We need a small prototype of a space mining robot: six legs, some ending in wheels and some in claws, so it can roll up to a rock, hold on to it and bring back a stone. It's for our university lab, where students will test prospecting and sampling on a dry indoor bed of gravel and rock. No vacuum and no flight hardware. We'd build about five a year. Call it a middle-priced research machine: cost counts, but not ahead of having something that works.

It has to go through an 800 mm doorway in its rolling stance, and one person has to be able to carry it, so 5 kg at most. I want 0.1 m/s on the flat and safe standing and rolling on 10 degree slopes. Each claw should pick up stones of about 40 to 60 mm and carry up to 0.2 kg. On rough rock a claw must hold against a 10 N pull. The feet should be modules that a student can change with hand tools, because we'll want to try others later.

It must run on the lab's 11.1 V, 2,200 mAh lithium packs: 105 x 34 x 24 mm, 195 g, with an XT90 plug. We want to charge the pack in place and change it without taking the body apart. Control is by radio. There has to be a stop button on top that cuts the motors but leaves the radio alive, so we can still read what happened.

## Design

## What the rock bed asks of the legs

The robot has three jobs: roll, hold on to rock, and carry stones. My mass estimate is 3.8 kg, but a sum link by link gives about 4.1 kg, so I size the legs for 4.1. With a 0.2 kg stone in every claw that is 4.7 kg, or 46 N.

At five robots a year, tooling and special actuators are out. The joints are bought, and the structure is printed, cut, bent or turned.

## Three wheels and three claws

Four wheels would need springing, or a constantly correcting controller, to keep all four on uneven ground. Three always touch. So wheel legs and claw legs alternate round a hexagonal body, 214 mm across flats, with a leg at each corner.

The wheels must also roll in parallel. A steering servo above each wheel would do it, at 3 x 82 g = 246 g. Instead each hip swings 60 degrees either way. With two wheel legs swung fully over, all three wheel planes are parallel.

The slope stance has lift at 40 degrees and knee at -120. The nearest edge of the wheel triangle is then about 54 mm from the body's centre. A 10 degree slope moves the weight line 120 x tan 10 = 21 mm, taking the centre of mass 120 mm up. One stone held 300 mm out moves it another 0.2 x 300 / 4.3 = 14 mm. That leaves 19 mm.

## Torque, joint by joint

Every driven joint has a serial bus servo in one case size, 45.2 x 24.7 x 32 mm, with its own driver and encoder. Two strengths fit that case: 0.98 and 1.57 N m rated.

- **Lift.** In the slope stance on the flat, the most loaded wheel takes 43 % of 46 N, about 20 N, 69 mm out from the lift axis: 1.36 N m. The smaller servo fails here, so the wheel legs' lifts get the stronger one. On a slope with stones I estimate up to 1.55 N m, still to be tested.
- **Swing.** Turning a standing leg scrubs its tyre: 20 N x 0.6 x 0.114 m = 1.37 N m. The wheel legs need the stronger servo here too. So do the claw legs, since a sideways pull of 10 N on rock asks up to 1.29 N m, as the check against the brief shows.
- **Knee.** I estimate up to 1.05 N m on a wheel leg, so it also gets the stronger type. A claw leg held straight asks 0.2 x 9.81 x 0.139 for the stone plus about 0.28 for the claw: 0.55 N m, which 0.98 would cover. But the 10 N pull on rock asks up to 1.51 N m, so the claw legs' knees get the stronger type as well.
- **Wheel.** On 10 degrees, 46 x sin 10 x 0.04 / 3 = 0.11 N m, against 0.98.

A claw leg held straight loads its lift with about 0.94 N m. That would leave the smaller servo almost nothing to spare, so the claw legs' lifts get the stronger one too.

## A body that the hip servos hold apart

The six swing servos stand between two 2 mm phenolic laminate plates and are screwed to both. They and ten aluminium spacers set the 32 mm gap. A leg's bending moment then reaches the plates as a pair of in-plane forces. Taking the full 20 N at the widest stance's reach of 160 mm, to be on the safe side, that is 20 x 160 / 34 = 94 N in each. A single plate would have to take it in bending.

Each hip is two U-shaped yokes in 2.28 mm aluminium 5052 sheet, laser-cut, bent and bolted back to back crosswise. Each yoke holds a servo's horn on one side and an idler horn on a small ball bearing on the other, so the servo's output bearing isn't left cantilevered. Flared slots guide the yokes onto the horns.

The thigh is a PA12 sleeve round two servos, and the shin a PA12 fork. Both are printed in nylon powder, which needs no tooling and allows pockets, cable stakes and countersinks in one piece. On the printed wheel and claw pieces, bearing seats are machined afterwards and pivot holes drilled, so the printed surface doesn't set the fits.

## One face for every foot

The shin ends in four M3 holes on 28 x 20 mm, the same for wheel and claw. In the wheel module a printed carrier holds the servo, and a 25 x 37 x 7 bearing takes the wheel's weight. Hanging the wheel on the servo's horn alone would put every knock into the gearbox.

## Claws that don't wait for the slowest finger

One servo turns a three-armed crank, and three links rock three fingers. If the fingers were rigid, the first pad to catch would stop the other two. So each lever draws its knuckle along by a preloaded spring, and a caught pad stays behind.

The spring has 12 coils of 1.25 mm wire and a rate of 4.45 N/mm. Fitted, it pulls 13 + 2.2 x 4.45 = 23 N at 6.9 mm leverage, or 158 N mm. On the 18.5 mm knuckle that is at least 8.5 N per pad. With all three pads caught while open, I estimate 0.5 N m at the servo.

A guide link keeps each pad square to the claw's axis. Each pad has six hardened steel spines, raked 20 degrees inward and separately sprung, so they settle into uneven rock. Rubber pads would depend on friction with a dusty surface.

## Power, leads and the stop button

With every servo stalled at its current limit, a wheel leg draws 13.4 A and a claw leg 11.9 A, so the robot draws 76 A. The XT90 is good for 90 A for short spells. Neither switch should carry that, so transistors on the power board switch the servo rail, and they conduct only while main switch and stop button are both closed. The controller is fed separately and stays alive after a stop.

Each leg has three leads from the board, each behind a 5 A fuse, and a fourth from knee to foot. Moving loops are held at both ends.

The pack lies in a drawer. For a change, the plug is lifted off through the top opening, two screws come out from below, and the drawer slides out with the plug lying in a pan at its tail.

## Building and servicing

The body is built up on the bottom plate: spacers, belly feet, rails, swing servos, switch and boards, then the lid and the drawer. Legs are built complete on the bench and slid onto the swing horns. To change a foot, undo six knee screws and one plug, cut one cable tie, draw off the shin, and undo four screws from inside it.

## Check against the brief

- **800 mm doorway:** met. With the claws raised, nothing is over 350 mm from the centre, so it needs under 700 mm.
- **5 kg:** met, at 3.8 to 4.1 kg estimated.
- **0.1 m/s:** met. 250 degrees a second on an 80 mm tyre is 0.17 m/s free, and the load takes off only a few per cent.
- **10 degree slopes:** to be tested. The weight stays 19 mm inside the wheels, but with stones aboard a lift comes close to its 1.57 N m rating; if it goes over, the lifts need a stronger servo. After a stop only gearbox friction keeps the wheels from rolling, against 0.11 N m each; if a test shows that it doesn't hold, they need brakes.
- **Stones of 40 to 60 mm:** the pads' inner edges close on about 36 to 73 mm. A 60 mm stone rests on the servo's cap with its middle 5 mm beyond the pad faces, so friction must keep it in. To be tested; if it slips out, the pads must stand further forward.
- **0.2 kg per claw:** to be tested. The joints carry it, but the grip on a large stone is unproven. A round 60 mm stone of solid rock weighs about 0.3 kg, over the payload, so at that size only flat or porous ones count.
- **10 N on rock:** to be tested, since it depends on the rock. By my estimate the joints can hold the pull with the knee at -120 and the thigh raised 30 to 45 degrees. Square to the shin, it asks 10 x 0.144 = 1.44 N m of the knee, and the claw's weight up to 0.07 more: 1.51 N m. The claw's points are then 125 mm from the lift axis, so with the leg's own weight the lift needs up to 10 x 0.125 + 0.26 = 1.51 N m. A sideways pull asks up to 10 x 0.129 = 1.29 N m of the swing. All three are within 1.57, but knee and lift by only 4 %, on estimated weights. A leg must be weighed before release, and if it is too heavy, those joints need stronger servos. A servo rated at 0.98 could hold them only briefly. With the thigh level, the lift would need up to 10 x 0.158 + 0.26 = 1.84 N m, so the firmware must hold rock with the leg folded. The claw legs' knees and swings are limited to 2.7 A, so that their leads serve.
- **Foot change with hand tools:** met. Every leg has the same swing, lift and knee servos, so a wheel fitted to a claw leg can take a full share of the weight, once that leg's current limits are set as on a wheel leg.
- **Lab's pack, charging and changing:** changing is met: two screws free the drawer. Running isn't shown: with every servo stalled the pack must give 76 A, or 76 / 2.2 = 35C. The lab must say whether its packs can, and whether they cut out on a short circuit; if not, the current limits must drop and a main fuse go in. Charging in place is not met yet. It goes through the XT90 plug alone, and in a pack without its own balancer a cell can then overcharge and catch fire. The lab must say whether its packs balance themselves. If they don't, the pack's balance lead must come up through the top opening, for a balance charger, and its way and its hold there have to be worked out. Until then the pack comes out to be charged.
- **Radio and stop button:** to be tested. The circuit is planned, but its boards are not laid out yet. The firmware is still to be written, and it must also keep neighbouring legs from colliding.
- **Cost:** not costed. The 24 servos are the obvious place to look.

Some weak spots stay open. There are no brakes, so after a stop the robot sinks. On its hip yokes it would trap fingers under up to 46 N, so three printed feet, 30 mm high, stand under the belly and keep the yokes 25 mm off flat ground. They cost clearance over rocks: in the slope stance 52 mm is left, where the yokes alone would leave 77. A finger can still be caught under a foot or on a stone, so a warning label stands beside the stop button. Whether that is enough for its students, the lab has still to say; if it isn't, the lifts and knees need brakes. A wide stance uses up the whole lift rating and is only for the empty robot on the flat. A step on one claw and two wheels with two stones asks an estimated 1.7 N m of one lift for about a second. That is over its rating: the servo's maker must confirm it, or the feet must step closer in. Some of the lead loops at the hips hang below the belly and can snag on rocks, so they have to be led higher. The joints have no dust boots, so gravel dust will shorten their life. I must ask the lab how long they have to last, and add boots if they won't.

The model below doesn't have the balance lead. I won't release it for charging in place until the lead is in, or the lab has confirmed that its packs balance themselves.

design.py (build123d, millimetres) builds the pieces and their assembly, and ends with product, the parts list, where each made piece names the folder of its shop programs. Its other words: bodies: what moves as one, the first standing still; joins: how the copies of a body hold; joints: a tree, each at 0 in the pose drawn; stops: copies that meet at the end of a range; loops: pins that close a linkage; followers: pushed along until they touch; rolls: how it runs on the floor; springs: their two ends; cables: drawn only; order: each copy with the way it comes from, and how far; show: about six seconds of the product at work; along: threaded on before the wire is fixed; yearly: how many are made in a year; spec: the ratings, loads, sizes and flows of such a product; drives: what moves each axis; tools: tool points with their payload; balances: it walks, flies, swims or balances. Part 1 of 3:

FILE: design.py
"""Six-legged space mining robot: three wheel legs and three spine-claw legs on a hexagonal body."""

from collections import defaultdict
from math import cos, hypot, radians, sin, sqrt, tan

from build123d import *


# ---------------------------------------------------------------- sizes
M2, M25, M3 = 2, 2.5, 3
M2_FREE, M25_FREE, M3_FREE = 2.2, 2.7, 3.2
M2_WIDE, M3_WIDE = 2.4, 3.4                     # ISO 273 medium
M2_SINK = 4.5                                   # ISO 10642 head
LEAD_IN = 0.3
TIGHT_ON_PIN, TIGHT_IN_METAL, TIGHT_IN_NYLON, TIGHT_PLUG = 0.002, 0.01, 0.08, 0.04      # interference of a press fit
SLIP_IN_METAL, SLIP_ON_NYLON = 0.01, 0.06       # play of a bearing's loose ring
DOWEL_D = 2                                     # ISO 2338

# Bus servo, about its output axis, horn up, tail toward -x
SERVO_L, SERVO_W, SERVO_H = 45.2, 24.7, 32
SERVO_NOSE = SERVO_W / 2
SERVO_CORNER = 5
SERVO_PLAY = 0.2
RATINGS = {"Leg servo": (1.57, 4.5, 410), "Foot servo": (0.98, 2.7, 250)}      # N m rated and stalled, degrees a second, at 11.1 V
STALL_AMPS = {"Leg servo": 4.2, "Foot servo": 2.7}
CLAW_LEG_AMPS = 2.7                             # the current limit of a claw leg's swing and knee
LEAD_AMPS, LIMIT_AMPS = 5, 2.3                  # a lead's fuse, and the peak of its plugs; the current limit of a claw and of a wheel leg's knee
HORN_SPAN, HORN_D, HORN_T, HORN_R, HORN_CHAMFER = 37.3, 20, 4.6, 7, 0.8      # four M3 on a 14 circle
PILOT_D, PILOT_H, PILOT_BORE, PILOT_SLOT = 6, 1.2, 6.1, 6.2                  # every horn's spigot, and what takes it
HORN_FACE = HORN_SPAN / 2
SPLINE_D, SPLINE_L = 5.9, 8
CASE_ROWS, CASE_HALF, CASE_DEPTH = (-16, -29), 10, 5      # M2 in both faces
CASE_HOLES = [(x, s * CASE_HALF) for x in CASE_ROWS for s in (-1, 1)]
SOCKETS, SOCKET_DEPTH = {1: -22, -1: -12}, 6              # side: place along the case
PLUG_W, PLUG_T, PLUG_L = 10, 4, 10                        # three-way keyed plug
LEAD_D, LEAD_BEND = 3.2, 10                               # servo lead: three twisted 22 AWG wires, each 1.5 across
MAIN_D, SIGNAL_D, XH_PITCH = 5, 1.3, 2.5                  # 10 AWG, 26 AWG, JST XH
TIE_W, TIE_T, TIE_BAR, TIE_PLAY = 2.5, 1, 2, 0.7          # cable tie, the bar that it goes round, and the room in its window
TIE_HEAD = (3, 3.5, 4)
IDLER_BEARING = (4, 5.6, 6, 9, 4)                         # 684: bore, rings, outside, width
IDLER_CAP, IDLER_FLOAT = 0.8, 0.4                         # the idler slides so far either way on its bearing, and takes up a fork's tolerance
IDLER_SEAT, IDLER_END = IDLER_BEARING[3] + SLIP_IN_METAL, HORN_FACE - IDLER_CAP - IDLER_FLOAT
HORN_WELL = IDLER_END - IDLER_BEARING[4] - 0.5

# Body; the white panel faces -y
BODY_FLAT, OPENING_FLAT, PLATE_T = 107, 52, 2
OPENING_CORNER = 3
HIP_R, HIP_NOTCH = 115, 21
DECK = SERVO_H / 2
GRID_ROWS, GRID_PITCH = (60, 78, 97), 20
SPACER_D, PILLAR_L, TAP_DEPTH = 6.35, 10, 8
BELLY_FOOT_D, BELLY_FOOT_L, BELLY_SINK, BELLY_SCREW_L = 10, 30, 4, 35      # they keep the hip yokes' screws 25 off the ground
PANEL_SIDE, STOP_SIDE, SWITCH_SIDE = 270, 150, 90
SIDES = range(30, 360, 60)
PANEL_W, PANEL_H, PANEL_T, PANEL_GAP = 94, 35, 2, 0.5
SLOT_W, SLOT_H = 30, 7
BATTERY_W, BATTERY_L, BATTERY_H, BATTERY_Y = 34, 105, 24, -40
TRAY_WALL, TRAY_FLOOR, TRAY_PLAY, DRAWER_PLAY = 2, 3, 1, 0.5
TRAY_NOSE, TRAY_STEP = 2.5, 3
OUTLET_Y, OUTLET_L, OUTLET_PITCH = -30, 10, 5.2                    # where the pack's two leads leave its sleeve, one above the other
PAN_W, PAN_END, PAN_H, PAN_WALL = 27, 66, 6, 1.5                   # for the pack's plug
RAIL_W, RAIL_H, RAIL_PLAY, RAIL_SCREWS = 8, 6, 0.3, (-64, -4)
RAIL_MOUTH, RAIL_FLARE, RAIL_THROAT, RAIL_END = -102, 8, -80, 8
VOLTS = 11.1
STRAP_W, STRAP_T, STRAP_Y = 15, 1, -55
INSERT_D, INSERT_L = 4, 4                                          # heat-set M3 insert
STOP_R, STOP_W, STOP_H, STOP_CAP, STOP_D, STOP_HOLE = 88, 25, 10, 21, 16, 16.2
LABEL_W, LABEL_L, LABEL_T, LABEL_IN = 11, 34, 0.25, 19.5           # the warning, inward of the stop switch and clear of the top plate's holes
SWITCH_CUT, SLEEVE_BORE, SLEEVE_D, SLEEVE_PLAY = (13, 19.3), 6.7, 9.5, 0.2      # rocker switch cut-out, and its panel's sleeves
SWITCH_TABS, SWITCH_DEPTH, STOP_DEPTH = (3.5, -3.5), 17, 17
BOARD_T, BOARD_INSET = 1.6, 4
POWER_AT, POWER_SIZE, POWER_SCREWS = (0, 42), (90, 50), (36, 42)
CONTROL_AT, CONTROL_SIZE = (50, -20), (42, 58)
BOARD_TOP = -DECK + PILLAR_L + BOARD_T
XT90_AT, XT90_W, XT90_T, XT90_H, XT90_IN = (0, -17), 21, 10.5, 20, 10      # on the power board
XT90_PITCH, XT90_HOLE, XT90_CORNER = 10.9, 5.5, 3
XT90_MINUS, XT90_PLUS = -XT90_PITCH / 2, XT90_PITCH / 2            # minus lies in the chamfered end, toward -x
BUS_COLUMNS, BUS_FIRST, BUS_PITCH = (29, 17), -18.5, 4.2           # the leads' sockets, staggered in two columns at each end of the board
BUS_LEGS = {1: (1, 2, 3), -1: (6, 5, 4)}                           # by end of the board: front, middle and rear leg
BUS_ORDER = [(0, "swing"), (0, "lift"), (0, "knee"), (1, "swing"), (1, "lift"), (1, "knee"), (2, "knee"), (2, "lift"), (2, "swing")]      # from the front, so that no leads cross
SWITCH_HEADER, STOP_HEADER, POWER_LINK = (-5, 20.5, 0), (-40.5, 20, 90), (40.5, -17.5, 270)      # on the power board: x, y, turn
CONTROL_LINK, HEADER_H = (0, 24, 180), 8
BODY_TIE_R, BODY_TIE_OFF = 100, 9.5                                # where a leg's two leads are tied to the bottom plate

# Hip
SHEET_T, BEND_R = 2.28, 2.3
HIP_L, SWING_L = 45, 24.5
LIFT_L = HIP_L - SWING_L
SWING_W, LIFT_W = 28, 26
CROSS_HALF, YOKE_THROAT, YOKE_MOUTH = 7, 7, 11
CROSS_DOWEL, CROSS_DOWEL_L, DOWEL_FREE = 10, 6, 2.05

# Thigh
THIGH_L, THIGH_W, THIGH_H = 66, 36.4, 29
THIGH_END, THIGH_SWEEP = 7, 15
LAMP_X, LAMP_D = 20, 3
VENT_X, VENT_L, VENT_W = 16, 28, 26                       # under each servo
PLUG_Z = SERVO_W / 2 + PLUG_L - SOCKET_DEPTH              # where a lead leaves its plug
STIRRUP_X, STIRRUP_W, STIRRUP_Z = 18, 6.4, -PLUG_Z - LEAD_BEND      # holds the lift and knee leads, clear of the shin's sweep
STIRRUP_Y = (THIGH_W - STIRRUP_W) / 2
STAKE_W, STAKE_Y, STAKE_Z = 6, 0.7, 19.5                  # holds the foot lead just above its plug
STAKE_X = THIGH_L + SOCKETS[-1]

# Shin
SHIN_L, SHIN_BACK, SHIN_H, SHIN_CORNER = 52, 20, 35, 6
CHEEK_T, SHIN_WALL, SHIN_WALL_FROM, SHIN_END_T = 2.5, 2, -6, 7
KNEE_SLOT, KNEE_SLOT_W, SIDE_SLOT, SIDE_SLOT_Z = 15.5, 7, (2, 17, 3), 12      # side slot: from, to, width
SIDE_WINDOW, TOP_WINDOW, END_SLOT = (23, 34, 24), (32, 44, 32), (2.6, 5.8)
MODULE_HOLES = [(y, z) for y in (-14, 14) for z in (-10, 10)]          # the same face for wheel and claw
MODULE_SEAT, MODULE_BORE = 3, 6.4

# Wheel module, about the shin's end
WHEEL_X, WHEEL_Y, WHEEL_SERVO_TURN = 52, -9.5, 40                      # the servo's far end stays a little inside the tyre's outline
TYRE_D, TYRE_W, TYRE_SHOULDER = 80, 30, 9
TREADS, TREAD_W, TREAD_DEPTH, TREAD_SLANT = 40, 1.8, 1, 25
RIM_D, RIM_W, RIM_FLANGE, RIM_LIP, RIM_BORE = 44, 28, 47, 1.5, 38
WHEEL_BEARING = (25, 28.8, 29.2, 37, 7)                                # 6805
BOSS_D, HUB_SEAT = WHEEL_BEARING[0] - SLIP_ON_NYLON, WHEEL_BEARING[3] - TIGHT_IN_NYLON
BEARING_Y, END_PLAY, STUB_D, STUB_L, WEB_T = -2, 0.4, 19.6, 21, 2.5
CARRIER_T, CARRIER_FAR, CARRIER_WEB, GUSSET_T = 6, 32, (8, 20), 3
POCKET_FLOOR, POCKET_WALL, POCKET_PLAY = 2.4, 3, 0.5
KEYHOLE_Z, KEYHOLE_SLIT = 5, 2.6                                       # snaps over the lead, beside the shin
WHEEL_SERVO_Y = CARRIER_WEB[0] + POCKET_FLOOR + SERVO_H / 2
WHEEL_HORN_Y, HUB_SHOULDER = WHEEL_SERVO_Y - HORN_FACE, BEARING_Y - WHEEL_Y

# Claw module: z from the shin's end, the first finger toward +x
FINGERS = (0, 120, 240)
DISC_D, DISC_T, CLAW_CLOCK = 85, 3, 22
DISC_NUT_HOLE, DISC_NUT_D, DISC_NUT_H = 4.2, 5.6, 1.5                  # M3 broaching nut
POST_R, POST_D, POST_L = 38, 5, 48
POSTS = [a + 60 for a in FINGERS]
HEAD_Z, HEAD_T, HEAD_R, CAP_WALL = DISC_T + POST_L, 3, 26.5, 2
CLAW_SERVO_Z, CLAW_SERVO_TURN = 44, 60
PIVOT_R, PIVOT_Z, PIN_D, LUG_T, LUG_R, LUG_PLAY = 47, 53, 3, 3.7, 4.5, 0.3
CRADLE_Z, WEB_FOOT, WEB_NOTCH = 33, 27, (25, 47, 10)                   # notch for the lead: place, top and width
LEVER_W, LEVER_T, LEVER_ARM, LEVER_BELLY, LEVER_GAP = 14, 8, 32, 3, 9.6
HORN_TOP, HORN_BACK, GIVE = 8, 7, 65                                   # the lever's two stops for its knuckle
NOSE_L, NOSE_T, KNUCKLE_HUB, KNUCKLE_W = 18.5, 6, 3.2, LEVER_GAP - 2 * LUG_PLAY
SPRING_ARM, SPRING_ANGLE, SPRING_BOSS, HOOK_SLOT = 7, 185, 2.5, 2      # the spring's leverage falls as it stretches, so a pad's pull stays even
HOOK_PIN_D, HOOK_PIN_L = 2, 8                                          # ISO 8752
SPRING_D, SPRING_WIRE, SPRING_COILS, ANCHOR_D = 9, 1.25, 12, 5
SPRING_TENSION = 13                                                    # N, wound into the coils
BAR_HOOK, PIN_HOOK = 6.5, 10.7                                         # inside heights of its hooks: the long one, on the knuckle's pin, keeps the coils below the hub
SPRING_FREE = (SPRING_COILS + 2) * SPRING_WIRE + BAR_HOOK + PIN_HOOK
GUIDE_R, GUIDE_T, GUIDE_BOSS = 31, 5, 3.2                              # with the knuckle, a parallelogram that keeps the pad square
FORK_W = LEVER_W + 2 * (LUG_PLAY + LUG_T)
PIN_HOLE, PIN_END, CLIP_D, CLIP_T, GROOVE_W = 3.1, 1.4, 2.3, 0.6, 0.65  # DIN 6799 2.3
CRANK_R, CRANK_T, CRANK_TIP, CRANK_HUB, CRANK_ANGLE = 23, 4, 3.5, 11, 74
CRANK_Z = CLAW_SERVO_Z - HORN_FACE - CRANK_T
BALL_D, BALL_L, BALL_NECK = 6, 7.5, 3.8                                # M2 rod end, ball bored for M2.5
EYE_D, EYE_T, SHANK_D, SHANK_L, ROD_L = 8.5, 3, 4.2, 14, 25
PAD_R, PAD_Z, PAD_W, PAD_L, PAD_T, PAD_CORNER = 42.5, 75, 30, 40, 12, 2
EAR_R, COVER_T, PAD_RIM, PAD_FLOOR, PAD_RIB = 3.5, 3, 1.5, 3, 5.6
PAD_SCREW_X, PAD_SCREW_PITCH = 11.5, 16
PAD_SCREWS = [(s * PAD_SCREW_X, k * PAD_SCREW_PITCH) for s in (-1, 1) for k in (-1, 0, 1)]
PAD_PILOT, PAD_FREE, PAD_BORE, PAD_SCREW_L = 1.7, 2.4, (4.6, 1.5), 6.5
SPINE_PITCH, SPINE_RAKE = 11.5, 20                                     # the points lean toward the claw's axis
SPINE_D, SPINE_GUIDE, GUIDE_MOUTH, SPINE_END = 1.5, 1.8, 2, 0.2        # shank, its holes, and the tail's chamfer
SPINE_TIP, SPINE_CONE = 0.1, 12                                        # the point, and its half angle
SPINE_POINT, SPINE_SEAT, SPINE_FLOOR, SPINE_TAIL = 8.9, 0.8, -7.8, -9.6      # along a spine, from the pad's parting face
COLLAR_D, COLLAR_T, SPIGOT_D, SPINE_STROKE = 3, 0.6, 2.4, 5.8
CHAMBER_D, TAIL_SLOT = 3.6, (3, 8)                                     # the slot in a knuckle lets the middle spines' tails by
COIL_D, COIL_WIRE, COIL_TURNS, COIL_FREE = 3, 0.2, 5, 8.6              # a spine's spring, 0.13 N a mm
BED_SIZE, BED_T, BED_PLAY, BUSH_D, BUSH_H, BUSH_X = (18, 29), 1.8, 0.25, 5, 2.6, -0.4

BODY_Z, BODY_LEAN, BODY_NOD, BODY_TURN = 102, -8, 5.5, 12.5
LEGS = {1: (9, None, -80), 2: (-7, 82, -67), 3: (53, None, -108), 4: (2, 90, -76), 5: (-52, None, -92), 6: (2, 88, -69)}      # swing, lift, knee
CLAW_TURN, HEAD_TURN = {2: 0, 4: 0, 6: 180}, {2: 120, 4: 0, 6: 0}
SWING_RANGE, LIFT_RANGE, KNEE_RANGE = (-60, 60), (-60, 100), (-120, 0)
CRANK_RANGE, KNUCKLE_RANGE = (-65, 38), (-60, 0)      # shut, the links stand on dead centre; the fingers swing 60 degrees, and the pads rise and fall 2.7
LEAD_SIDE = {1: 1, 2: 1, 3: -1, 4: 1, 5: -1, 6: -1}      # the side of each leg that its leads run on

# The leads' ways: the straight length at the start, the corners, and the straight length at the end
GATHER_X = 41      # a leg's two leads run side by side from here
SWING_RUN = [(13, [(36, 7, 12), (56, -39, 5), (63, -55, 2)], 9), (14, [(52, 34, 6), (73, 29, 3)], 8), (15, [(48, 58, 11), (69, 53, 9)], 5)]      # front, middle and rear leg
INNER_RUN = [(9, [(67, -18, 7), (76, -36, -3)], 9), (5, [(70, 40, -5)], 5), (5, [(60, 52, 0)], 5)]
# The hip loops lie beside the yokes; each is 168 long or more, and the hip's range asks 140
HIP_BIGHT = {1: (21, [(37, 8, -100), (40, 70, -36)], 24), 2: (10, [(55, 80, -6), (66, 80, 18)], 9), 3: (12, [(21, -34, 27), (49, -25, 46)], 19),
             4: (28, [(40, 67, -55), (62, 70, -14)], 10), 5: (14, [(59, -74, 59), (90, -38, 48)], 14), 6: (32, [(-2, -12, -85), (33, -39, -58)], 15)}
THIGH_RUN = {"lift": (2, [], 10), "knee": (10, [], 10)}      # from the stirrup to the plugs
# The knee loops have a corner on the thigh and one on the shin, outside the shin's sweep
KNEE_BIGHT = {2: (6, (65, -9, 58), (44, -41, 32)), 4: (9, (37, 38, 39), (29, 17, 41)), 6: (11, (36, -20, 40), (31, -27, -56))}
KNEE_BIGHT |= dict.fromkeys((1, 3, 5), (15, (59, 28, 32), (27, 39, 10)))
MAIN_RUN = (14, [(33, -6, 16), (40, 9, 21)], 13)      # long enough to lift the plug off, and to lay it in the drawer's pan
STOP_RUN, LINK_RISES = (5, [(-59, 57, 7)], 5), (7.5, 6.5, 5.5, 4.5)
WHEEL_HELD, WHEEL_RUN, CLAW_RUN, CLAW_TIED = (-14, 1), 8.6, 7, [(4, -14, -25), (0, 0, -10), (0, 0, 22)]
TIE_Z, TIE_TURN, TIE_SPAN = 22, 10, (POST_D + LEAD_D) / 2           # holds a claw's lead clear of the links

UP = (Align.CENTER, Align.CENTER, Align.MIN)
DOWN = (Align.CENTER, Align.CENTER, Align.MAX)


def polar(r, angle, across=0):
    """The point r out along a heading, and across to its left."""
    c, s = cos(radians(angle)), sin(radians(angle))
    return r * c - across * s, r * s + across * c


def frame(origin=(0, 0, 0), x=(1, 0, 0), z=(0, 0, 1)):
    return Plane(origin, x_dir=x, z_dir=z).location


def leg_amps(leg, joint):
    """The current limit of a leg's swing or knee servo."""
    return CLAW_LEG_AMPS if leg in CLAW_TURN else {"swing": STALL_AMPS["Leg servo"], "knee": LIMIT_AMPS}[joint]


def lead_amps(leg, joint):
    """The most that a lead from the board carries; the foot's servo is chained to the knee's."""
    return {"swing": leg_amps(leg, "swing"), "lift": STALL_AMPS["Leg servo"], "knee": STALL_AMPS["Foot servo"] + LIMIT_AMPS}[joint]


def corners(size, at=(0, 0)):
    return [(at[0] + i * size[0] / 2, at[1] + k * size[1] / 2) for i in (-1, 1) for k in (-1, 1)]


HORN_HOLES = [polar(HORN_R, a) for a in (0, 90, 180, 270)]
YOKE_HOLES, KNEE_HOLES = [polar(HORN_R, a) for a in (-90, 0, 90)], HORN_HOLES[1:]
CROSS_HOLES = corners((2 * CROSS_HALF, 2 * CROSS_HALF))
SWING_DOWELS, LIFT_DOWELS = [(s * CROSS_DOWEL, 0) for s in (-1, 1)], [(0, s * CROSS_DOWEL) for s in (-1, 1)]
HIP_SCREWS = [polar(HIP_R + x, a, y) for a in range(0, 360, 60) for x, y in CASE_HOLES]
SPACERS = [polar(GRID_ROWS[-1], a, s * GRID_PITCH) for a in SIDES if a != PANEL_SIDE for s in (-1, 1)]
BELLY_FEET = [polar(GRID_ROWS[-1], a, GRID_PITCH) for a in (90, 210, 330)]      # under the spacers beside the claw legs, out of the wheels' way
DRAWER_SCREWS = [polar(100, PANEL_SIDE, s * 12) for s in (-1, 1)]      # from below
TRAY_W = BATTERY_W + 2 * (TRAY_PLAY + TRAY_WALL)
RAIL_X = TRAY_W / 2 + STRAP_T + RAIL_PLAY + RAIL_W / 2
RAIL_HOLES = [(s * RAIL_X, y) for s in (-1, 1) for y in RAIL_SCREWS]
STOP_AT = polar(STOP_R, STOP_SIDE)
CONTROL_SCREWS = [side - 2 * BOARD_INSET for side in CONTROL_SIZE]
PILLARS = corners(POWER_SCREWS, POWER_AT) + corners(CONTROL_SCREWS, CONTROL_AT)
TOP_HOLES = [polar(r, a, k * GRID_PITCH) for a in SIDES for r in GRID_ROWS for k in (-1, 0, 1) if not (a == STOP_SIDE and k == 0 and r > GRID_ROWS[0])]
TIE_HOLES = [polar(BODY_TIE_R, 60 * (leg - 2) + 30 * side, s * (LEAD_D + TIE_T / 2) - side * BODY_TIE_OFF) for leg, side in LEAD_SIDE.items() for s in (-1, 1)]
BOTTOM_HOLES = SPACERS + DRAWER_SCREWS + PILLARS + RAIL_HOLES + TIE_HOLES
BUS_SOCKETS = {(legs[row], joint): (end * BUS_COLUMNS[k % 2], BUS_FIRST + k * BUS_PITCH) for end, legs in BUS_LEGS.items() for k, (row, joint) in enumerate(BUS_ORDER)}
DISC_HOLES = [polar(z, -CLAW_CLOCK, -y) for y, z in MODULE_HOLES]
POST_HOLES = [polar(POST_R, a) for a in POSTS]
CRANK_PINS = [polar(CRANK_R, a) for a in FINGERS]
CRANK_BALL = Vector(*polar(CRANK_R, CRANK_ANGLE), CRANK_Z - BALL_L / 2)
LEVER_BALL = Vector(PIVOT_R, (LEVER_W + BALL_L) / 2, PIVOT_Z - LEVER_ARM)
LINK_L = (LEVER_BALL - CRANK_BALL).length
HOOK_PIN = polar(SPRING_ARM, SPRING_ANGLE)
SPRING_L = hypot(HOOK_PIN[0], HOOK_PIN[1] + LEVER_ARM) + (ANCHOR_D + HOOK_PIN_D) / 2 + SPRING_WIRE      # from hook to hook, as fitted


# ---------------------------------------------------------------- body
def plate_outline():
    """The hexagon of both plates, notched at each corner for a swing servo's horn."""
    with BuildSketch() as outline:
        RegularPolygon(BODY_FLAT, 6, major_radius=False)
        with PolarLocations(HIP_R + HIP_NOTCH, 6):
            SlotCenterToCenter(2 * HIP_NOTCH, HIP_NOTCH, mode=Mode.SUBTRACT)
    return outline.sketch


def make_top_plate():
    with BuildPart() as plate:
        extrude(plate_outline(), PLATE_T)
        with BuildSketch() as opening:
            RegularPolygon(OPENING_FLAT, 6, major_radius=False)
            fillet(opening.vertices(), OPENING_CORNER)
            with Locations(STOP_AT):
                Circle(STOP_HOLE / 2)
            with Locations(TOP_HOLES):
                Circle(M3_FREE / 2)
        extrude(amount=PLATE_T, mode=Mode.SUBTRACT)
        with Locations([(x, y, PLATE_T) for x, y in HIP_SCREWS]):
            CounterSinkHole(M2_FREE / 2, M2_SINK / 2, counter_sink_angle=90)
    return plate.part


def make_bottom_plate():
    with BuildPart() as plate:
        extrude(plate_outline(), PLATE_T)
        with BuildSketch():
            with Locations(BOTTOM_HOLES):
                Circle(M3_FREE / 2)
        extrude(amount=PLATE_T, mode=Mode.SUBTRACT)
        with Locations([Pos(x, y) * Rot(180, 0, 0) for x, y in HIP_SCREWS]):
            CounterSinkHole(M2_FREE / 2, M2_SINK / 2, counter_sink_angle=90)
    return plate.part


def spacer(d, length):
    """A round spacer, M3 at both ends; a short one is tapped through."""
    with BuildPart() as part:
        Cylinder(d / 2, length, align=UP)
        chamfer(part.edges().filter_by(GeomType.CIRCLE), LEAD_IN)
        with Locations(Rot(180, 0, 0), Pos(0, 0, length)):
            Cylinder(M3 / 2, TAP_DEPTH, align=DOWN, mode=Mode.SUBTRACT)
            if length > 3 * TAP_DEPTH:
                Cylinder(1.25, TAP_DEPTH + 2, align=DOWN, mode=Mode.SUBTRACT)
    return part.part


def make_body_spacer():
    return spacer(SPACER_D, SERVO_H)


def make_board_pillar():
    return spacer(SPACER_D, PILLAR_L)


def make_belly_foot():
    """Its screw is sunk clear of the ground, and goes through the bottom plate into a body spacer."""
    with BuildPart() as foot:
        Cylinder(BELLY_FOOT_D / 2, BELLY_FOOT_L, align=UP)
        chamfer(foot.edges().filter_by(GeomType.CIRCLE), LEAD_IN)
        with Locations((0, 0, BELLY_FOOT_L)):
            CounterBoreHole(M3_WIDE / 2, MODULE_BORE / 2, BELLY_SINK, BELLY_FOOT_L)
    return foot.part


BATTERY_Z = -DECK + TRAY_FLOOR
BATTERY_END = BATTERY_Y + BATTERY_L / 2
TRAY_TOP = BATTERY_Z + BATTERY_H - 2      # lower than the battery, so that the strap bears on it


def make_battery_drawer():
    """The white side panel, with the battery's tray behind it. The pan at its tail lies under the power board;
    with the drawer a third out it stands below the top opening, and takes the pack's plug for the rest of the way."""
    front, back = -BODY_FLAT - PANEL_GAP, BATTERY_END + TRAY_PLAY + TRAY_WALL
    block = BATTERY_Y - BATTERY_L / 2 - TRAY_PLAY
    with BuildPart() as drawer:
        with BuildSketch(Plane.XZ.offset(-front)):
            RectangleRounded(PANEL_W, PANEL_H, 1)
        extrude(amount=PANEL_T)
        with BuildSketch(Plane.YZ):  # tray
            top, roof = TRAY_TOP, DECK - DRAWER_PLAY
            step = STRAP_Y + STRAP_W / 2 + TRAY_STEP
            Polygon((front, -DECK), (back, -DECK), (back, 0), (step + TRAY_STEP, 0), (step, top), (block, top), (block, roof - 1), (block - 1, roof), (front, roof), align=None)
        extrude(amount=TRAY_W / 2, both=True)
        with BuildSketch(Plane.XY.offset(-DECK)):  # a tapered nose finds the rails
            for s in (-1, 1):
                Polygon(*[(s * TRAY_W / 2, back - 1.5 * TRAY_NOSE), (s * TRAY_W / 2, back), (s * (TRAY_W / 2 - TRAY_NOSE), back)][::s], align=None)
        extrude(amount=DECK, mode=Mode.SUBTRACT)
        for wall, mode in ((0, Mode.ADD), (PAN_WALL, Mode.SUBTRACT)):
            with BuildSketch(Plane.XY.offset(wall - DECK)) as pan:
                with Locations((0, back)):
                    Rectangle(PAN_W - 2 * wall, PAN_END - back - wall, align=(Align.CENTER, Align.MIN))
                chamfer(pan.vertices().group_by(Axis.Y)[-1], TRAY_NOSE - wall / 2)
            extrude(amount=PAN_H, mode=mode)
        with Locations((0, BATTERY_Y, BATTERY_Z)):
            Box(BATTERY_W + 2 * TRAY_PLAY, BATTERY_L + 2 * TRAY_PLAY, SERVO_H, align=UP, mode=Mode.SUBTRACT)
        with Locations((0, (front + block) / 2, 0)):
            Box(BATTERY_W + 2 * TRAY_PLAY, block - front, SERVO_H - 2 * (INSERT_L + 3), mode=Mode.SUBTRACT)
        with Locations((0, STRAP_Y, -DECK)):
            Box(TRAY_W, STRAP_W + 1, STRAP_T + 0.4, align=UP, mode=Mode.SUBTRACT)
        with BuildSketch(Plane.XZ.offset(-block)):
            RectangleRounded(SLOT_W, SLOT_H, 1)
        extrude(amount=block - front + PANEL_T, mode=Mode.SUBTRACT)
        with Locations([(x, y, -DECK) for x, y in DRAWER_SCREWS]):
            Cylinder(INSERT_D / 2, INSERT_L + 2, align=UP, mode=Mode.SUBTRACT)
    return drawer.part


def make_drawer_rail():
    """Flared at the mouth, and set back as far as the strap goes in; turned over, it serves the other side."""
    tray, wide, back = TRAY_W / 2 + RAIL_PLAY, RAIL_X - RAIL_W / 2, RAIL_X + RAIL_W / 2
    step = STRAP_Y + STRAP_W
    with BuildPart() as rail:
        with BuildSketch() as plan:
            Polygon((wide + RAIL_FLARE, RAIL_MOUTH), (wide + RAIL_FLARE + RAIL_W / 2, RAIL_MOUTH), (back, RAIL_THROAT - RAIL_W), (back, RAIL_END),
                    (tray, RAIL_END), (tray, step + RAIL_W), (wide, step), (wide, RAIL_THROAT), align=None)
            fillet(plan.vertices(), 1)
            with Locations([(RAIL_X, y) for y in RAIL_SCREWS]):
                Circle(INSERT_D / 2, mode=Mode.SUBTRACT)
        extrude(amount=RAIL_H / 2, both=True)
    return rail.part


def make_switch_panel():
    """Slid over two body spacers; it holds the main switch on z = 0, well inside the plates' edge."""
    height = SERVO_H - SLEEVE_PLAY
    with BuildPart() as panel:
        with BuildSketch(Plane.YZ):
            Rectangle(2 * GRID_PITCH, PLATE_T, align=(Align.CENTER, Align.MAX))
            with GridLocations(2 * GRID_PITCH, 1, 2, 1):
                Circle(SLEEVE_D / 2)
                Circle(SLEEVE_BORE / 2, mode=Mode.SUBTRACT)
        extrude(amount=height / 2, both=True)
        chamfer([e for e in panel.edges().filter_by(GeomType.CIRCLE) if e.radius < SLEEVE_BORE / 2 + 0.01], LEAD_IN)
        Box(*SWITCH_CUT, PLATE_T, align=DOWN, mode=Mode.SUBTRACT)
    return panel.part


def board(size, screws, pins=(), d=0):
    with BuildPart() as part:
        with BuildSketch():
            Rectangle(*size)
            with Locations(corners(screws)):
                Circle(M3_FREE / 2, mode=Mode.SUBTRACT)
            for pin in pins:
                with Locations(pin):
                    Circle(d / 2, mode=Mode.SUBTRACT)
        extrude(amount=BOARD_T)
    return part.part


def make_power_board():
    return board(POWER_SIZE, POWER_SCREWS, [(XT90_AT[0] + x, XT90_AT[1]) for x in (XT90_MINUS, XT90_PLUS)], XT90_HOLE)


def make_controller_board():
    return board(CONTROL_SIZE, CONTROL_SCREWS)


# ---------------------------------------------------------------- leg
def yoke_arm(length, width):
    """An arm in the flat, about its horn: a flared slot leads the horn's pilot to its seat."""
    half, tip = PILOT_SLOT / 2, width / 2
    with BuildSketch() as arm:
        Circle(tip)
        Rectangle(length, width, align=(Align.MIN, Align.CENTER))
        Circle(half, mode=Mode.SUBTRACT)
        Polygon((0, half), (-YOKE_THROAT, half), (-tip, YOKE_MOUTH / 2), (-tip, -YOKE_MOUTH / 2), (-YOKE_THROAT, -half), (0, -half), align=None, mode=Mode.SUBTRACT)
        fillet(arm.vertices().group_by(Axis.X)[0], 1)
    return arm.sketch


def yoke(length, width, dowels, dowel_hole):
    """A sheet U about a servo's axis z, its back at x = length."""
    arm = yoke_arm(length + 1, width)
    with BuildPart() as part:
        with BuildSketch(Plane.XZ):
            with Locations((length, 0)):
                RectangleRounded(4 * length, HORN_SPAN + 2 * SHEET_T, BEND_R + SHEET_T, align=(Align.MAX, Align.CENTER))
            with Locations((length - SHEET_T, 0)):
                RectangleRounded(5 * length, HORN_SPAN, BEND_R, align=(Align.MAX, Align.CENTER), mode=Mode.SUBTRACT)
        extrude(amount=width / 2, both=True)
        with BuildSketch():
            add(arm)
            with Locations(YOKE_HOLES):
                Circle(M3_FREE / 2, mode=Mode.SUBTRACT)
        extrude(amount=HORN_SPAN, both=True, mode=Mode.INTERSECT)
        with BuildSketch(Plane.YZ.offset(length)):
            with Locations(CROSS_HOLES):
                Circle(M25_FREE / 2)
        extrude(amount=-SHEET_T, mode=Mode.SUBTRACT)
        with Locations([frame((length, y, z), x=(0, 1, 0), z=(1, 0, 0)) for y, z in dowels]):
            CounterSinkHole(dowel_hole / 2, dowel_hole / 2 + LEAD_IN, depth=SHEET_T, counter_sink_angle=90)
    return part.part


def make_swing_yoke():
    return yoke(SWING_L, SWING_W, SWING_DOWELS, DOWEL_D - TIGHT_IN_METAL)


def make_lift_yoke():
    return yoke(LIFT_L, LIFT_W, LIFT_DOWELS, DOWEL_FREE)


def make_idler_horn():
    """Slips over a 684 bearing opposite the servo's horn; the yoke lies on z = 0."""
    rim, pilot, seat = HORN_D / 2, PILOT_D / 2, IDLER_SEAT / 2
    with BuildPart() as horn:
        with BuildSketch(Plane.XZ):
            Polygon((0, -PILOT_H), (pilot - LEAD_IN, -PILOT_H), (pilot, LEAD_IN - PILOT_H), (pilot, 0), (rim - HORN_CHAMFER, 0), (rim, HORN_CHAMFER),
                    (rim, HORN_T - LEAD_IN), (rim - LEAD_IN, HORN_T), (seat + LEAD_IN, HORN_T), (seat, HORN_T - LEAD_IN), (seat, IDLER_CAP),
                    (pilot, IDLER_CAP), (0, IDLER_CAP - pilot * tan(radians(20))), align=None)
        revolve(axis=Axis.Z)
        with Locations(HORN_HOLES):
            Cylinder(M3 / 2, HORN_T, align=UP, mode=Mode.SUBTRACT)
    return horn.part


LIFT_SERVO = frame(x=(-1, 0, 0), z=(0, 1, 0))
KNEE_SERVO = frame((THIGH_L, 0, 0), z=(0, 1, 0))
FACES = (Location(), Rot(180, 0, 0))      # a servo's horn side and idler side


def socket(side):
    """The mouth of a servo's socket, z outward."""
    return frame((SOCKETS[side], side * SERVO_W / 2, 0), z=(0, side, 0))


def make_thigh():
    """A sleeve for two servos, tail to tail; the lift axis is y."""
    with BuildPart() as thigh:
        with BuildSketch(Plane.YZ.offset(-THIGH_END)):
            RectangleRounded(THIGH_W, THIGH_H, 1.5)
            Rectangle(SERVO_H + 2 * SERVO_PLAY, SERVO_W + 2 * SERVO_PLAY, mode=Mode.SUBTRACT)
        extrude(amount=THIGH_L + 2 * THIGH_END)
        with BuildSketch(Plane.XZ):
            with Locations((THIGH_L / 2, 0)):
                SlotCenterToCenter(THIGH_L, 2 * THIGH_SWEEP)
            with Locations((-THIGH_END, 0), (THIGH_L + THIGH_END, 0)):
                SlotCenterToCenter(2 * THIGH_END, HIP_NOTCH, mode=Mode.SUBTRACT)
            with Locations((LAMP_X, 0), (THIGH_L - LAMP_X, 0)):
                Circle(LAMP_D / 2, mode=Mode.SUBTRACT)
        extrude(amount=THIGH_W, both=True, mode=Mode.INTERSECT)
        with Locations([s * f * Pos(x, y, THIGH_W / 2) for s in (LIFT_SERVO, KNEE_SERVO) for f in FACES for x, y in CASE_HOLES[2:]]):
            CounterSinkHole(M2_FREE / 2, M2_SINK / 2, depth=(THIGH_W - SERVO_H) / 2, counter_sink_angle=90)
        with Locations(LIFT_SERVO * socket(1), KNEE_SERVO * socket(-1)):
            Box(PLUG_W + 1, PLUG_T + 2, PLUG_L, align=UP, mode=Mode.SUBTRACT)
        with BuildSketch(Plane.XY.offset(-THIGH_H / 2)):  # air for the servos, and finger room round their plugs
            with Locations((VENT_X, 0), (THIGH_L - VENT_X, 0)):
                RectangleRounded(VENT_L, VENT_W, 4)
        extrude(amount=(THIGH_H - SERVO_W) / 2, mode=Mode.SUBTRACT)
        with BuildSketch(Plane.YZ.offset(STIRRUP_X)):  # a stirrup for the leads' tie, on whichever side they leave
            bar, top = STIRRUP_Z + LEAD_D / 2, -SERVO_W / 2 - SERVO_PLAY
            with Locations([(s * STIRRUP_Y, bar) for s in (-1, 1)]):
                RectangleRounded(STIRRUP_W, top - bar, 0.5, align=(Align.CENTER, Align.MIN))
            with Locations([(s * STIRRUP_Y, bar + TIE_BAR) for s in (-1, 1)]):
                Rectangle(TIE_W + TIE_PLAY, 2 * TIE_BAR, align=(Align.CENTER, Align.MIN), mode=Mode.SUBTRACT)
        extrude(amount=LEAD_D, both=True)
        with BuildSketch(Plane.XZ.offset(-STAKE_Y - LEAD_D / 2)):  # a waisted stake for the foot lead's tie
            with Locations((STAKE_X, -top)):
                RectangleRounded(STAKE_W, STAKE_Z + top + TIE_W + TIE_T, 1, align=(Align.CENTER, Align.MIN))
            with Locations([(STAKE_X + s * (STAKE_W + LEAD_D) / 2, STAKE_Z) for s in (-1, 1)]):
                Rectangle(STAKE_W, TIE_W + TIE_PLAY, mode=Mode.SUBTRACT)
        extrude(amount=-TIE_BAR)
    return thigh.part


SHIN_W = HORN_SPAN + 2 * CHEEK_T


def make_shin():
    """A fork about the knee axis y, closed on its outer side, with the module face at its end."""
    with BuildPart() as shin:
        with BuildSketch(Plane.XZ) as cheek:
            with Locations((-SHIN_BACK, 0)):
                Rectangle(SHIN_BACK + SHIN_L, SHIN_H, align=(Align.MIN, Align.CENTER))
            fillet(cheek.vertices().group_by(Axis.X)[0], SHIN_CORNER)
            seat, wide = PILOT_SLOT / 2, KNEE_SLOT_W / 2  # the slot narrows to a seat for the horn's pilot
            Circle(seat, mode=Mode.SUBTRACT)
            Polygon((0, -seat), (KNEE_SLOT, -wide), (KNEE_SLOT, wide), (0, seat), align=None, mode=Mode.SUBTRACT)
            with Locations((KNEE_SLOT, 0)):
                Circle(wide, mode=Mode.SUBTRACT)
            a, b, width = SIDE_SLOT
            with Locations([((a + b) / 2, s * SIDE_SLOT_Z) for s in (-1, 1)]):
                SlotOverall(b - a, width, mode=Mode.SUBTRACT)
            a, b, width = SIDE_WINDOW
            with Locations(((a + b) / 2, 0)):
                RectangleRounded(b - a, width, 2, mode=Mode.SUBTRACT)
            with Locations(KNEE_HOLES):
                Circle(M3_FREE / 2, mode=Mode.SUBTRACT)
        extrude(amount=SHIN_W / 2, both=True)
        with BuildSketch(Plane.XZ):
            under, inside = SHIN_H / 2 - SHIN_WALL, SHIN_L - SHIN_END_T
            Polygon((-SHIN_L, -SHIN_H), (inside, -SHIN_H), (inside, under), (SHIN_WALL_FROM, under), (SHIN_WALL_FROM, SHIN_H), (-SHIN_L, SHIN_H), align=None)
        extrude(amount=HORN_FACE, both=True, mode=Mode.SUBTRACT)
        chamfer([e for e in shin.edges().filter_by(Axis.X).group_by(Axis.Z)[0] if abs(e.center().Y) < SHIN_W / 2 - 1], 2 * LEAD_IN)
        with BuildSketch(Plane.XZ):  # grooves that lead the pilots into the slots
            with Locations((KNEE_SLOT, 0)):
                Trapezoid(KNEE_SLOT_W + 4, SHIN_H / 2, 83.5, align=(Align.CENTER, Align.MAX))
        extrude(amount=HORN_FACE + PILOT_H + 0.2, both=True, mode=Mode.SUBTRACT)
        a, b, width = TOP_WINDOW
        with BuildSketch(Plane.XY.offset(under)):
            with Locations(((a + b) / 2, 0)):
                RectangleRounded(b - a, width, 2)
        extrude(amount=SHIN_WALL, mode=Mode.SUBTRACT)
        with Locations([frame((inside, y, z), x=(0, 1, 0), z=(-1, 0, 0)) for y, z in MODULE_HOLES]):
            CounterBoreHole(M3_WIDE / 2, MODULE_BORE / 2, SHIN_END_T - MODULE_SEAT, SHIN_END_T)
        with BuildSketch(Plane.YZ.offset(SHIN_L - MODULE_SEAT)):  # slots from the sides to the screws' heads
            with Locations([(1.5 * y, z) for y, z in MODULE_HOLES]):
                Rectangle(SHIN_W / 3, END_SLOT[1])
        extrude(amount=-END_SLOT[0], mode=Mode.SUBTRACT)
    return shin.part


# ---------------------------------------------------------------- wheel module
WHEEL_SERVO = frame((WHEEL_X, WHEEL_SERVO_Y, 0), z=(0, -1, 0)) * Rot(0, 0, WHEEL_SERVO_TURN)


def make_wheel_carrier():
    """A deep web on the shin's end: the wheel servo lies in its pocket, and its boss carries the wheel's bearing."""
    near, far = CARRIER_WEB
    _, ring, _, _, width = WHEEL_BEARING
    seat = Pos(WHEEL_X, 0) * Rot(0, 0, WHEEL_SERVO_TURN)
    wall, pocket = servo_outline(POCKET_PLAY + POCKET_WALL), servo_outline(POCKET_PLAY)
    with BuildPart() as carrier:
        with BuildSketch(Plane.YZ):
            with Locations((-SHIN_W / 2, 0)):
                Rectangle(SHIN_W / 2 + CARRIER_FAR, SHIN_H, align=(Align.MIN, Align.CENTER))
            with Locations(MODULE_HOLES):
                Circle(INSERT_D / 2, mode=Mode.SUBTRACT)
            with Locations((WHEEL_SERVO_Y, KEYHOLE_Z)):
                Circle(LEAD_D / 2, mode=Mode.SUBTRACT)
                Rectangle(CARRIER_FAR, KEYHOLE_SLIT, align=(Align.MIN, Align.CENTER), mode=Mode.SUBTRACT)
        extrude(amount=CARRIER_T)
        with BuildSketch(Plane.XZ.offset(-near)):
            with Locations((CARRIER_T, 0)):
                Rectangle(WHEEL_X - CARRIER_T, SHIN_H, align=(Align.MIN, Align.CENTER))
            with Locations((WHEEL_X, 0)):
                Circle(SHIN_H / 2)
            with Locations(seat):
                add(wall)
        extrude(amount=near - far)
        for z, length in ((SHIN_H / 2 - GUSSET_T, WHEEL_X - 8), (-SHIN_H / 2, WHEEL_X / 3)):
            with BuildSketch(Plane.XY.offset(z)):
                Polygon((0, far), (length, far), (CARRIER_T, CARRIER_FAR), (0, CARRIER_FAR), align=None)
            extrude(amount=GUSSET_T)
        with BuildSketch(Plane.XZ.offset(-near - POCKET_FLOOR)):
            with Locations(seat):
                add(pocket)
        extrude(amount=-SERVO_H, mode=Mode.SUBTRACT)
        with Locations(frame((WHEEL_X, near, 0), z=(0, -1, 0))):  # bearing boss
            Cylinder(ring / 2 - 0.4, near - BEARING_Y - width - END_PLAY, align=UP)
            Cylinder(BOSS_D / 2, near - BEARING_Y, align=UP)
        chamfer([e for e in carrier.edges().filter_by(GeomType.CIRCLE) if abs(e.arc_center.Y - BEARING_Y) < 0.01], 0.5)
        with Locations(frame((WHEEL_X, far, 0), z=(0, -1, 0))):
            Cylinder(HORN_D / 2 + 0.3, far - BEARING_Y, align=UP, mode=Mode.SUBTRACT)
        with Locations([WHEEL_SERVO * Pos(x, y, WHEEL_SERVO_Y - near) for x, y in CASE_HOLES]):
            CounterSinkHole(M2_FREE / 2, M2_SINK / 2, depth=POCKET_FLOOR, counter_sink_angle=90)
    return carrier.part


def make_wheel_hub():
    """About z, from the middle of the tyre; the servo's horn lies toward +z."""
    half, horn, seat = RIM_W / 2, WHEEL_HORN_Y - WHEEL_Y, HUB_SHOULDER
    face, outer, shoulder = horn - STUB_L, HUB_SEAT / 2, WHEEL_BEARING[3] / 2 - 1.5
    with BuildPart() as hub:
        with BuildSketch(Plane.XZ):
            Polygon((PILOT_BORE / 2, face), (RIM_BORE / 2, face), (RIM_BORE / 2, -half), (RIM_FLANGE / 2, -half), (RIM_FLANGE / 2, RIM_LIP - half),
                    (RIM_D / 2, RIM_LIP - half), (RIM_D / 2, half - 0.5), (RIM_D / 2 - 0.5, half), (outer + 0.5, half), (outer, half - 0.5), (outer, seat),
                    (shoulder, seat), (shoulder, face + WEB_T), (STUB_D / 2, face + WEB_T), (STUB_D / 2, horn - LEAD_IN), (STUB_D / 2 - LEAD_IN, horn),
                    (PILOT_BORE / 2 + LEAD_IN, horn), (PILOT_BORE / 2, horn - LEAD_IN), align=None)
        revolve(axis=Axis.Z)
        with Locations(HORN_HOLES):
            Cylinder(M3_FREE / 2, 2 * RIM_W, mode=Mode.SUBTRACT)
    return hub.part


def make_tyre():
    """A model-car tyre with a herringbone tread."""
    crown, half, floor = TYRE_D / 2, TYRE_W / 2, TYRE_D / 2 - TREAD_DEPTH
    with BuildPart() as grooves:
        with BuildSketch([Plane(Rot(0, 0, turn) * Rot(slant + 90, 0, 0)) for turn, slant in ((0, TREAD_SLANT), (180 / TREADS, 180 - TREAD_SLANT))]):
            Polygon((floor, 1), (floor - 0.3, 0.5 * half), (floor - 2.2, 0.82 * half), (floor - 6, 1.08 * half), (crown + 1, 1.08 * half), (crown + 1, 1), align=None)
        extrude(amount=TREAD_W / 2, both=True)
    with BuildPart() as tyre:
        with BuildSketch(Plane.XZ) as section:
            with Locations((RIM_D / 2, 0)):
                Rectangle(crown - RIM_D / 2, TYRE_W, align=(Align.MIN, Align.CENTER))
            fillet(section.vertices().group_by(Axis.X)[-1], TYRE_SHOULDER)
            chamfer(section.vertices().group_by(Axis.X)[0], 1)
        revolve(axis=Axis.Z)
        with Locations((0, 0, RIM_LIP - RIM_W / 2)):
            Cylinder(RIM_FLANGE / 2, RIM_W, align=DOWN, mode=Mode.SUBTRACT)
        with PolarLocations(0, TREADS, 180 / TREADS / 2):
            add(grooves.part.solids(), mode=Mode.SUBTRACT)
    return tyre.part


# ---------------------------------------------------------------- claw module
CLAW_SERVO = Rot(0, 0, CLAW_SERVO_TURN) * frame((0, 0, CLAW_SERVO_Z), x=(-1, 0, 0), z=(0, 0, -1))
TIE = Pos(*POST_HOLES[-1], TIE_Z) * Rot(0, 0, TIE_TURN)
CAP_TOP = CLAW_SERVO_Z + SERVO_H / 2 + CAP_WALL


def make_claw_disc():
    with BuildPart() as disc:
        with BuildSketch():
            Circle(DISC_D / 2)
            with Locations(POST_HOLES):
                Circle(M3_FREE / 2, mode=Mode.SUBTRACT)
            with Locations(DISC_HOLES):
                Circle(DISC_NUT_HOLE / 2, mode=Mode.SUBTRACT)
        extrude(amount=DISC_T)
    return disc.part


def make_claw_spacer():
    return spacer(POST_D, POST_L)

def servo_outline(more=0):
    """The servo's case seen along its axis, larger all round by more."""
    with BuildSketch() as outline:
        with Locations((SERVO_NOSE - SERVO_L / 2, 0)):
            Rectangle(SERVO_L + 2 * more, SERVO_W + 2 * more)
        chamfer(outline.vertices().group_by(Axis.X)[-1], SERVO_CORNER + more / 2)
        fillet(outline.vertices().group_by(Axis.X)[0], 1 + more)
    return outline.sketch


def make_claw_head():
    """The claw's front plate: three arms for the spacers, three forks for the fingers, and a cap for the servo."""
    with BuildPart() as head:
        with BuildSketch(Plane.XY.offset(HEAD_Z)):
            Circle(HEAD_R)
            with PolarLocations(0, len(POSTS), POSTS[0]):
                Polygon((0, -FORK_W + 2), (POST_R + 1, -LUG_R + 0.2), (POST_R + 1, LUG_R - 0.2), (0, FORK_W - 2), align=None)
            with Locations(POST_HOLES):
                Circle(LUG_R)
                Circle(M3_FREE / 2, mode=Mode.SUBTRACT)
        extrude(amount=HEAD_T)
        with BuildSketch([Plane.XZ.rotated((0, 0, a)).offset(y) for a in FINGERS for y in (-FORK_W / 2, FORK_W / 2 - LUG_T)]):
            top = PIVOT_Z + LUG_R - 0.5
            Polygon((0, CRADLE_Z), (WEB_FOOT, CRADLE_Z), (PIVOT_R + 2, PIVOT_Z - LUG_R + 0.7), (PIVOT_R, top), (GUIDE_R, top), (HEAD_R - 4, HEAD_Z + HEAD_T),
                    (0, HEAD_Z + HEAD_T), align=None)
            with Locations((PIVOT_R, PIVOT_Z), (GUIDE_R, PIVOT_Z)):
                Circle(LUG_R)
        extrude(amount=LUG_T)
        with Locations([Rot(0, 0, a) * frame((r, -FORK_W / 2, PIVOT_Z), z=(0, -1, 0)) for a in FINGERS for r in (PIVOT_R, GUIDE_R)]):
            CounterSinkHole(PIN_HOLE / 2, PIN_HOLE / 2 + LEAD_IN, depth=FORK_W, counter_sink_angle=90)
        with BuildSketch(Plane(CLAW_SERVO).offset(CLAW_SERVO_Z - CRADLE_Z)):
            add(servo_outline(CAP_WALL))
        extrude(amount=CRADLE_Z - CAP_TOP)
        with Locations(CLAW_SERVO * socket(-1) * Pos(0, PLUG_T + 1)):  # open ways for the plug and its lead
            Box(PLUG_W + 1, 4 * PLUG_T, PLUG_L - SOCKET_DEPTH + 0.5, align=UP, mode=Mode.SUBTRACT)
        with BuildSketch(Plane.XZ):
            x, top, width = WEB_NOTCH
            with Locations((x, top)):
                RectangleRounded(width, top, 3, align=(Align.CENTER, Align.MAX))
        extrude(amount=FORK_W / 2, mode=Mode.SUBTRACT)
        with BuildSketch(Plane(CLAW_SERVO).offset(-SERVO_H / 2)):
            add(servo_outline(SERVO_PLAY))
        extrude(amount=SERVO_H, mode=Mode.SUBTRACT)
        with Locations([CLAW_SERVO * FACES[1] * Pos(x, y, SERVO_H / 2 + CAP_WALL) for x, y in CASE_HOLES]):
            CounterSinkHole(M2_WIDE / 2, M2_SINK / 2, depth=CAP_WALL, counter_sink_angle=90)
    return head.part


def make_crank():
    with BuildPart() as crank:
        with BuildSketch() as star:
            Circle(CRANK_HUB)
            with PolarLocations(CRANK_R / 2, len(FINGERS)):
                SlotCenterToCenter(CRANK_R, 2 * CRANK_TIP)
            fillet([v for v in star.vertices() if abs(hypot(v.X, v.Y) - CRANK_HUB) < 0.01 and abs(v.Y) > 0.01], CRANK_TIP)
            Circle(PILOT_BORE / 2, mode=Mode.SUBTRACT)
            with Locations(HORN_HOLES):
                Circle(M3_FREE / 2, mode=Mode.SUBTRACT)
            with Locations(CRANK_PINS):
                Circle(M25 / 2, mode=Mode.SUBTRACT)
        extrude(amount=CRANK_T)
    return crank.part


LEVER_HOLES = [(0, 0, PIN_HOLE, LEVER_W), (0, -LEVER_ARM, M25_FREE, LEVER_W)]      # x, z, diameter, length
GUIDE_HOLES = [(0, z, PIN_HOLE, LEVER_W) for z in (0, NOSE_L)]
KNUCKLE_HOLES = [(0, 0, PIN_HOLE, KNUCKLE_W), (0, NOSE_L, PIN_HOLE, LEVER_W), (*HOOK_PIN, HOOK_PIN_D, KNUCKLE_W)]
EAR_HOLES = [(r - PAD_R, PIVOT_Z + NOSE_L - PAD_Z, PIN_HOLE, FORK_W) for r in (GUIDE_R, PIVOT_R)]


def hole_mouth(x, z, length):
    """Where a hole along y enters a piece of that width."""
    return frame((x, -length / 2, z), z=(0, -1, 0))


def make_finger_lever():
    """A channel about its pivot y. The tail takes a link, and its cross bar the spring, which draws the knuckle against the two horns."""
    half, back, web = LEVER_T / 2, LEVER_T / 2 + LEVER_BELLY, SPRING_D / 2
    heel, toe = (polar(r, 90 - GIVE, -NOSE_T / 2) for r in (0, back))      # where the knuckle lies when it has given all that it can
    with BuildPart() as lever:
        with BuildSketch(Plane.XZ):
            with Locations((0, -LEVER_ARM / 2)):
                SlotCenterToCenter(LEVER_ARM, LEVER_T, rotation=90)
            Polygon((0, -LEVER_ARM), (half, -LEVER_ARM), (back, LEVER_T - LEVER_ARM), (back, -LEVER_T), toe, heel, align=None)
            Polygon((-NOSE_T / 2, -LEVER_T), (-NOSE_T / 2, HORN_TOP), (1 - HORN_BACK, HORN_TOP), (-HORN_BACK, 0), (-half, -LEVER_T), align=None)
        extrude(amount=LEVER_W / 2, both=True)
        with BuildSketch(Plane.XZ):
            Polygon((-back, -2 * LEVER_ARM), (back, -2 * LEVER_ARM), (back, LEVER_T / 2 - LEVER_ARM), (web, LEVER_T / 2 - LEVER_ARM), (web, LEVER_T), (-back, LEVER_T), align=None)
        extrude(amount=LEVER_GAP / 2, both=True, mode=Mode.SUBTRACT)
        with Locations(frame((0, 0, -LEVER_ARM), z=(0, 1, 0))):  # it also keeps the cheeks apart under the ball's screw
            Cylinder(ANCHOR_D / 2, LEVER_GAP)
        for x, z, d, length in LEVER_HOLES:
            with Locations(hole_mouth(x, z, length)):
                CounterSinkHole(d / 2, d / 2 + LEAD_IN, counter_sink_angle=90)
    return lever.part


def make_knuckle():
    """On the lever's pin: the nose carries a pad, the forked arm the spring's hook. It stays behind when its pad has caught."""
    arm = lambda along, across: polar(along, SPRING_ANGLE, across)
    with BuildPart() as knuckle:
        with BuildSketch(Plane.XZ):
            with Locations(HOOK_PIN):
                Circle(SPRING_BOSS)
            Polygon((0, 0), (0, NOSE_T), (-NOSE_T / 2, NOSE_T), arm(SPRING_ARM + 1.4, 0.5 - SPRING_BOSS), arm(SPRING_ARM, SPRING_BOSS), arm(0, SPRING_BOSS), align=None)
        extrude(amount=KNUCKLE_W / 2, both=True)
        with Locations(frame((HOOK_PIN[0], 0, HOOK_PIN[1]), z=(0, 1, 0))):
            Cylinder(SPRING_ARM - KNUCKLE_HUB + 0.3, HOOK_SLOT, mode=Mode.SUBTRACT)
        with BuildSketch(Plane.XZ):
            Circle(KNUCKLE_HUB)
            Rectangle(NOSE_T, NOSE_L, align=(Align.CENTER, Align.MIN))
        extrude(amount=KNUCKLE_W / 2, both=True)
        with BuildSketch(Plane.XZ):
            with Locations((0, NOSE_L)):
                Circle(NOSE_T / 2)
                Rectangle(NOSE_T, NOSE_L - LEVER_T / 2 - LUG_PLAY, align=(Align.CENTER, Align.MAX))
        extrude(amount=LEVER_W / 2, both=True)
        with Locations((0, 0, NOSE_L + NOSE_T / 2)):
            Box(NOSE_T, *TAIL_SLOT, align=DOWN, mode=Mode.SUBTRACT)
        for x, z, d, length in KNUCKLE_HOLES:
            with Locations(hole_mouth(x, z, length)):
                CounterSinkHole(d / 2, d / 2 + LEAD_IN, counter_sink_angle=90)
    return knuckle.part


def make_guide_link():
    """As long as the knuckle's nose."""
    with BuildPart() as link:
        with BuildSketch(Plane.XZ):
            Rectangle(GUIDE_T, NOSE_L, align=(Align.CENTER, Align.MIN))
            with Locations((0, 0), (0, NOSE_L)):
                Circle(GUIDE_BOSS)
        extrude(amount=LEVER_W / 2, both=True)
        for x, z, d, length in GUIDE_HOLES:
            with Locations(hole_mouth(x, z, length)):
                CounterSinkHole(d / 2, d / 2 + LEAD_IN, counter_sink_angle=90)
    return link.part


def make_finger_spring():
    return ring(SPRING_D - 2 * SPRING_WIRE, SPRING_D, SPRING_L)


PIN_GRIP = FORK_W + 0.5
PIN_L = PIN_GRIP + 2 * (GROOVE_W + PIN_END)


def make_pivot_pin():
    """Ground bar, with a groove for a clip at each end."""
    with BuildPart() as pin:
        Cylinder(PIN_D / 2, PIN_L)
        chamfer(pin.edges().filter_by(GeomType.CIRCLE), LEAD_IN)
        with BuildSketch(Plane.XY.offset(PIN_GRIP / 2), Plane.XY.offset(-PIN_GRIP / 2 - GROOVE_W)):
            Circle(PIN_D)
            Circle(CLIP_D / 2, mode=Mode.SUBTRACT)
        extrude(amount=GROOVE_W, mode=Mode.SUBTRACT)
    return pin.part


BASE_T = PAD_T - COVER_T
SPINE_SPOTS = [(s * SPINE_PITCH / 2, k * SPINE_PITCH) for s in (-1, 1) for k in (-1, 0, 1)]
SPINES = [Pos(x, y) * Rot(0, -SPINE_RAKE, 0) for x, y in SPINE_SPOTS]      # from the pad's parting face, z along each spine
BUSHES = [(x + BUSH_X, y) for x, y in SPINE_SPOTS]
COIL_L = SPINE_SEAT - COLLAR_T - SPINE_FLOOR
PILOT_DEPTH = PAD_SCREW_L - COVER_T + PAD_BORE[1] + 0.8


def make_pad_base():
    """About the middle of its back; x points away from the claw's axis. Each spine has a chamber for its spring, and a hole for its tail."""
    spines = [Pos(0, 0, BASE_T) * spine for spine in SPINES]
    with BuildPart() as base:
        with BuildSketch():
            RectangleRounded(PAD_W, PAD_L, PAD_CORNER)
        extrude(amount=BASE_T)
        with BuildSketch(Plane.XY.offset(BASE_T)):  # pockets between the ribs that hold the chambers
            with GridLocations(1, SPINE_PITCH, 1, 2):
                RectangleRounded(PAD_W - 2 * PAD_RIM, SPINE_PITCH - PAD_RIB, 1)
            near, far = SPINE_PITCH + PAD_RIB / 2, PAD_L / 2 - PAD_RIM
            with GridLocations(1, near + far, 1, 2):
                RectangleRounded(2 * PAD_SCREW_X - PAD_RIB, far - near, 1)
        extrude(amount=PAD_FLOOR - BASE_T, mode=Mode.SUBTRACT)
        with Locations([spine * Pos(0, 0, SPINE_FLOOR) for spine in spines]):
            Cylinder(CHAMBER_D / 2, PAD_T, align=UP, mode=Mode.SUBTRACT)
            CounterSinkHole(SPINE_GUIDE / 2, GUIDE_MOUTH / 2, depth=PAD_FLOOR, counter_sink_angle=90)
        with Locations([(x, y, BASE_T) for x, y in PAD_SCREWS]):
            CounterSinkHole(PAD_PILOT / 2, PAD_PILOT / 2 + LEAD_IN, depth=PILOT_DEPTH, counter_sink_angle=90)
        with BuildSketch(Plane.XZ.offset(-FORK_W / 2), Plane.XZ.offset(FORK_W / 2 - LUG_T)):
            with Locations([(x, z) for x, z, _, _ in EAR_HOLES]):
                Circle(EAR_R)
                Rectangle(2 * EAR_R, -EAR_HOLES[0][1], align=(Align.CENTER, Align.MIN))
        extrude(amount=LUG_T)
        for x, z, d, length in EAR_HOLES:
            with Locations(hole_mouth(x, z, length)):
                CounterSinkHole(d / 2, d / 2 + LEAD_IN, depth=length, counter_sink_angle=90)
    return base.part
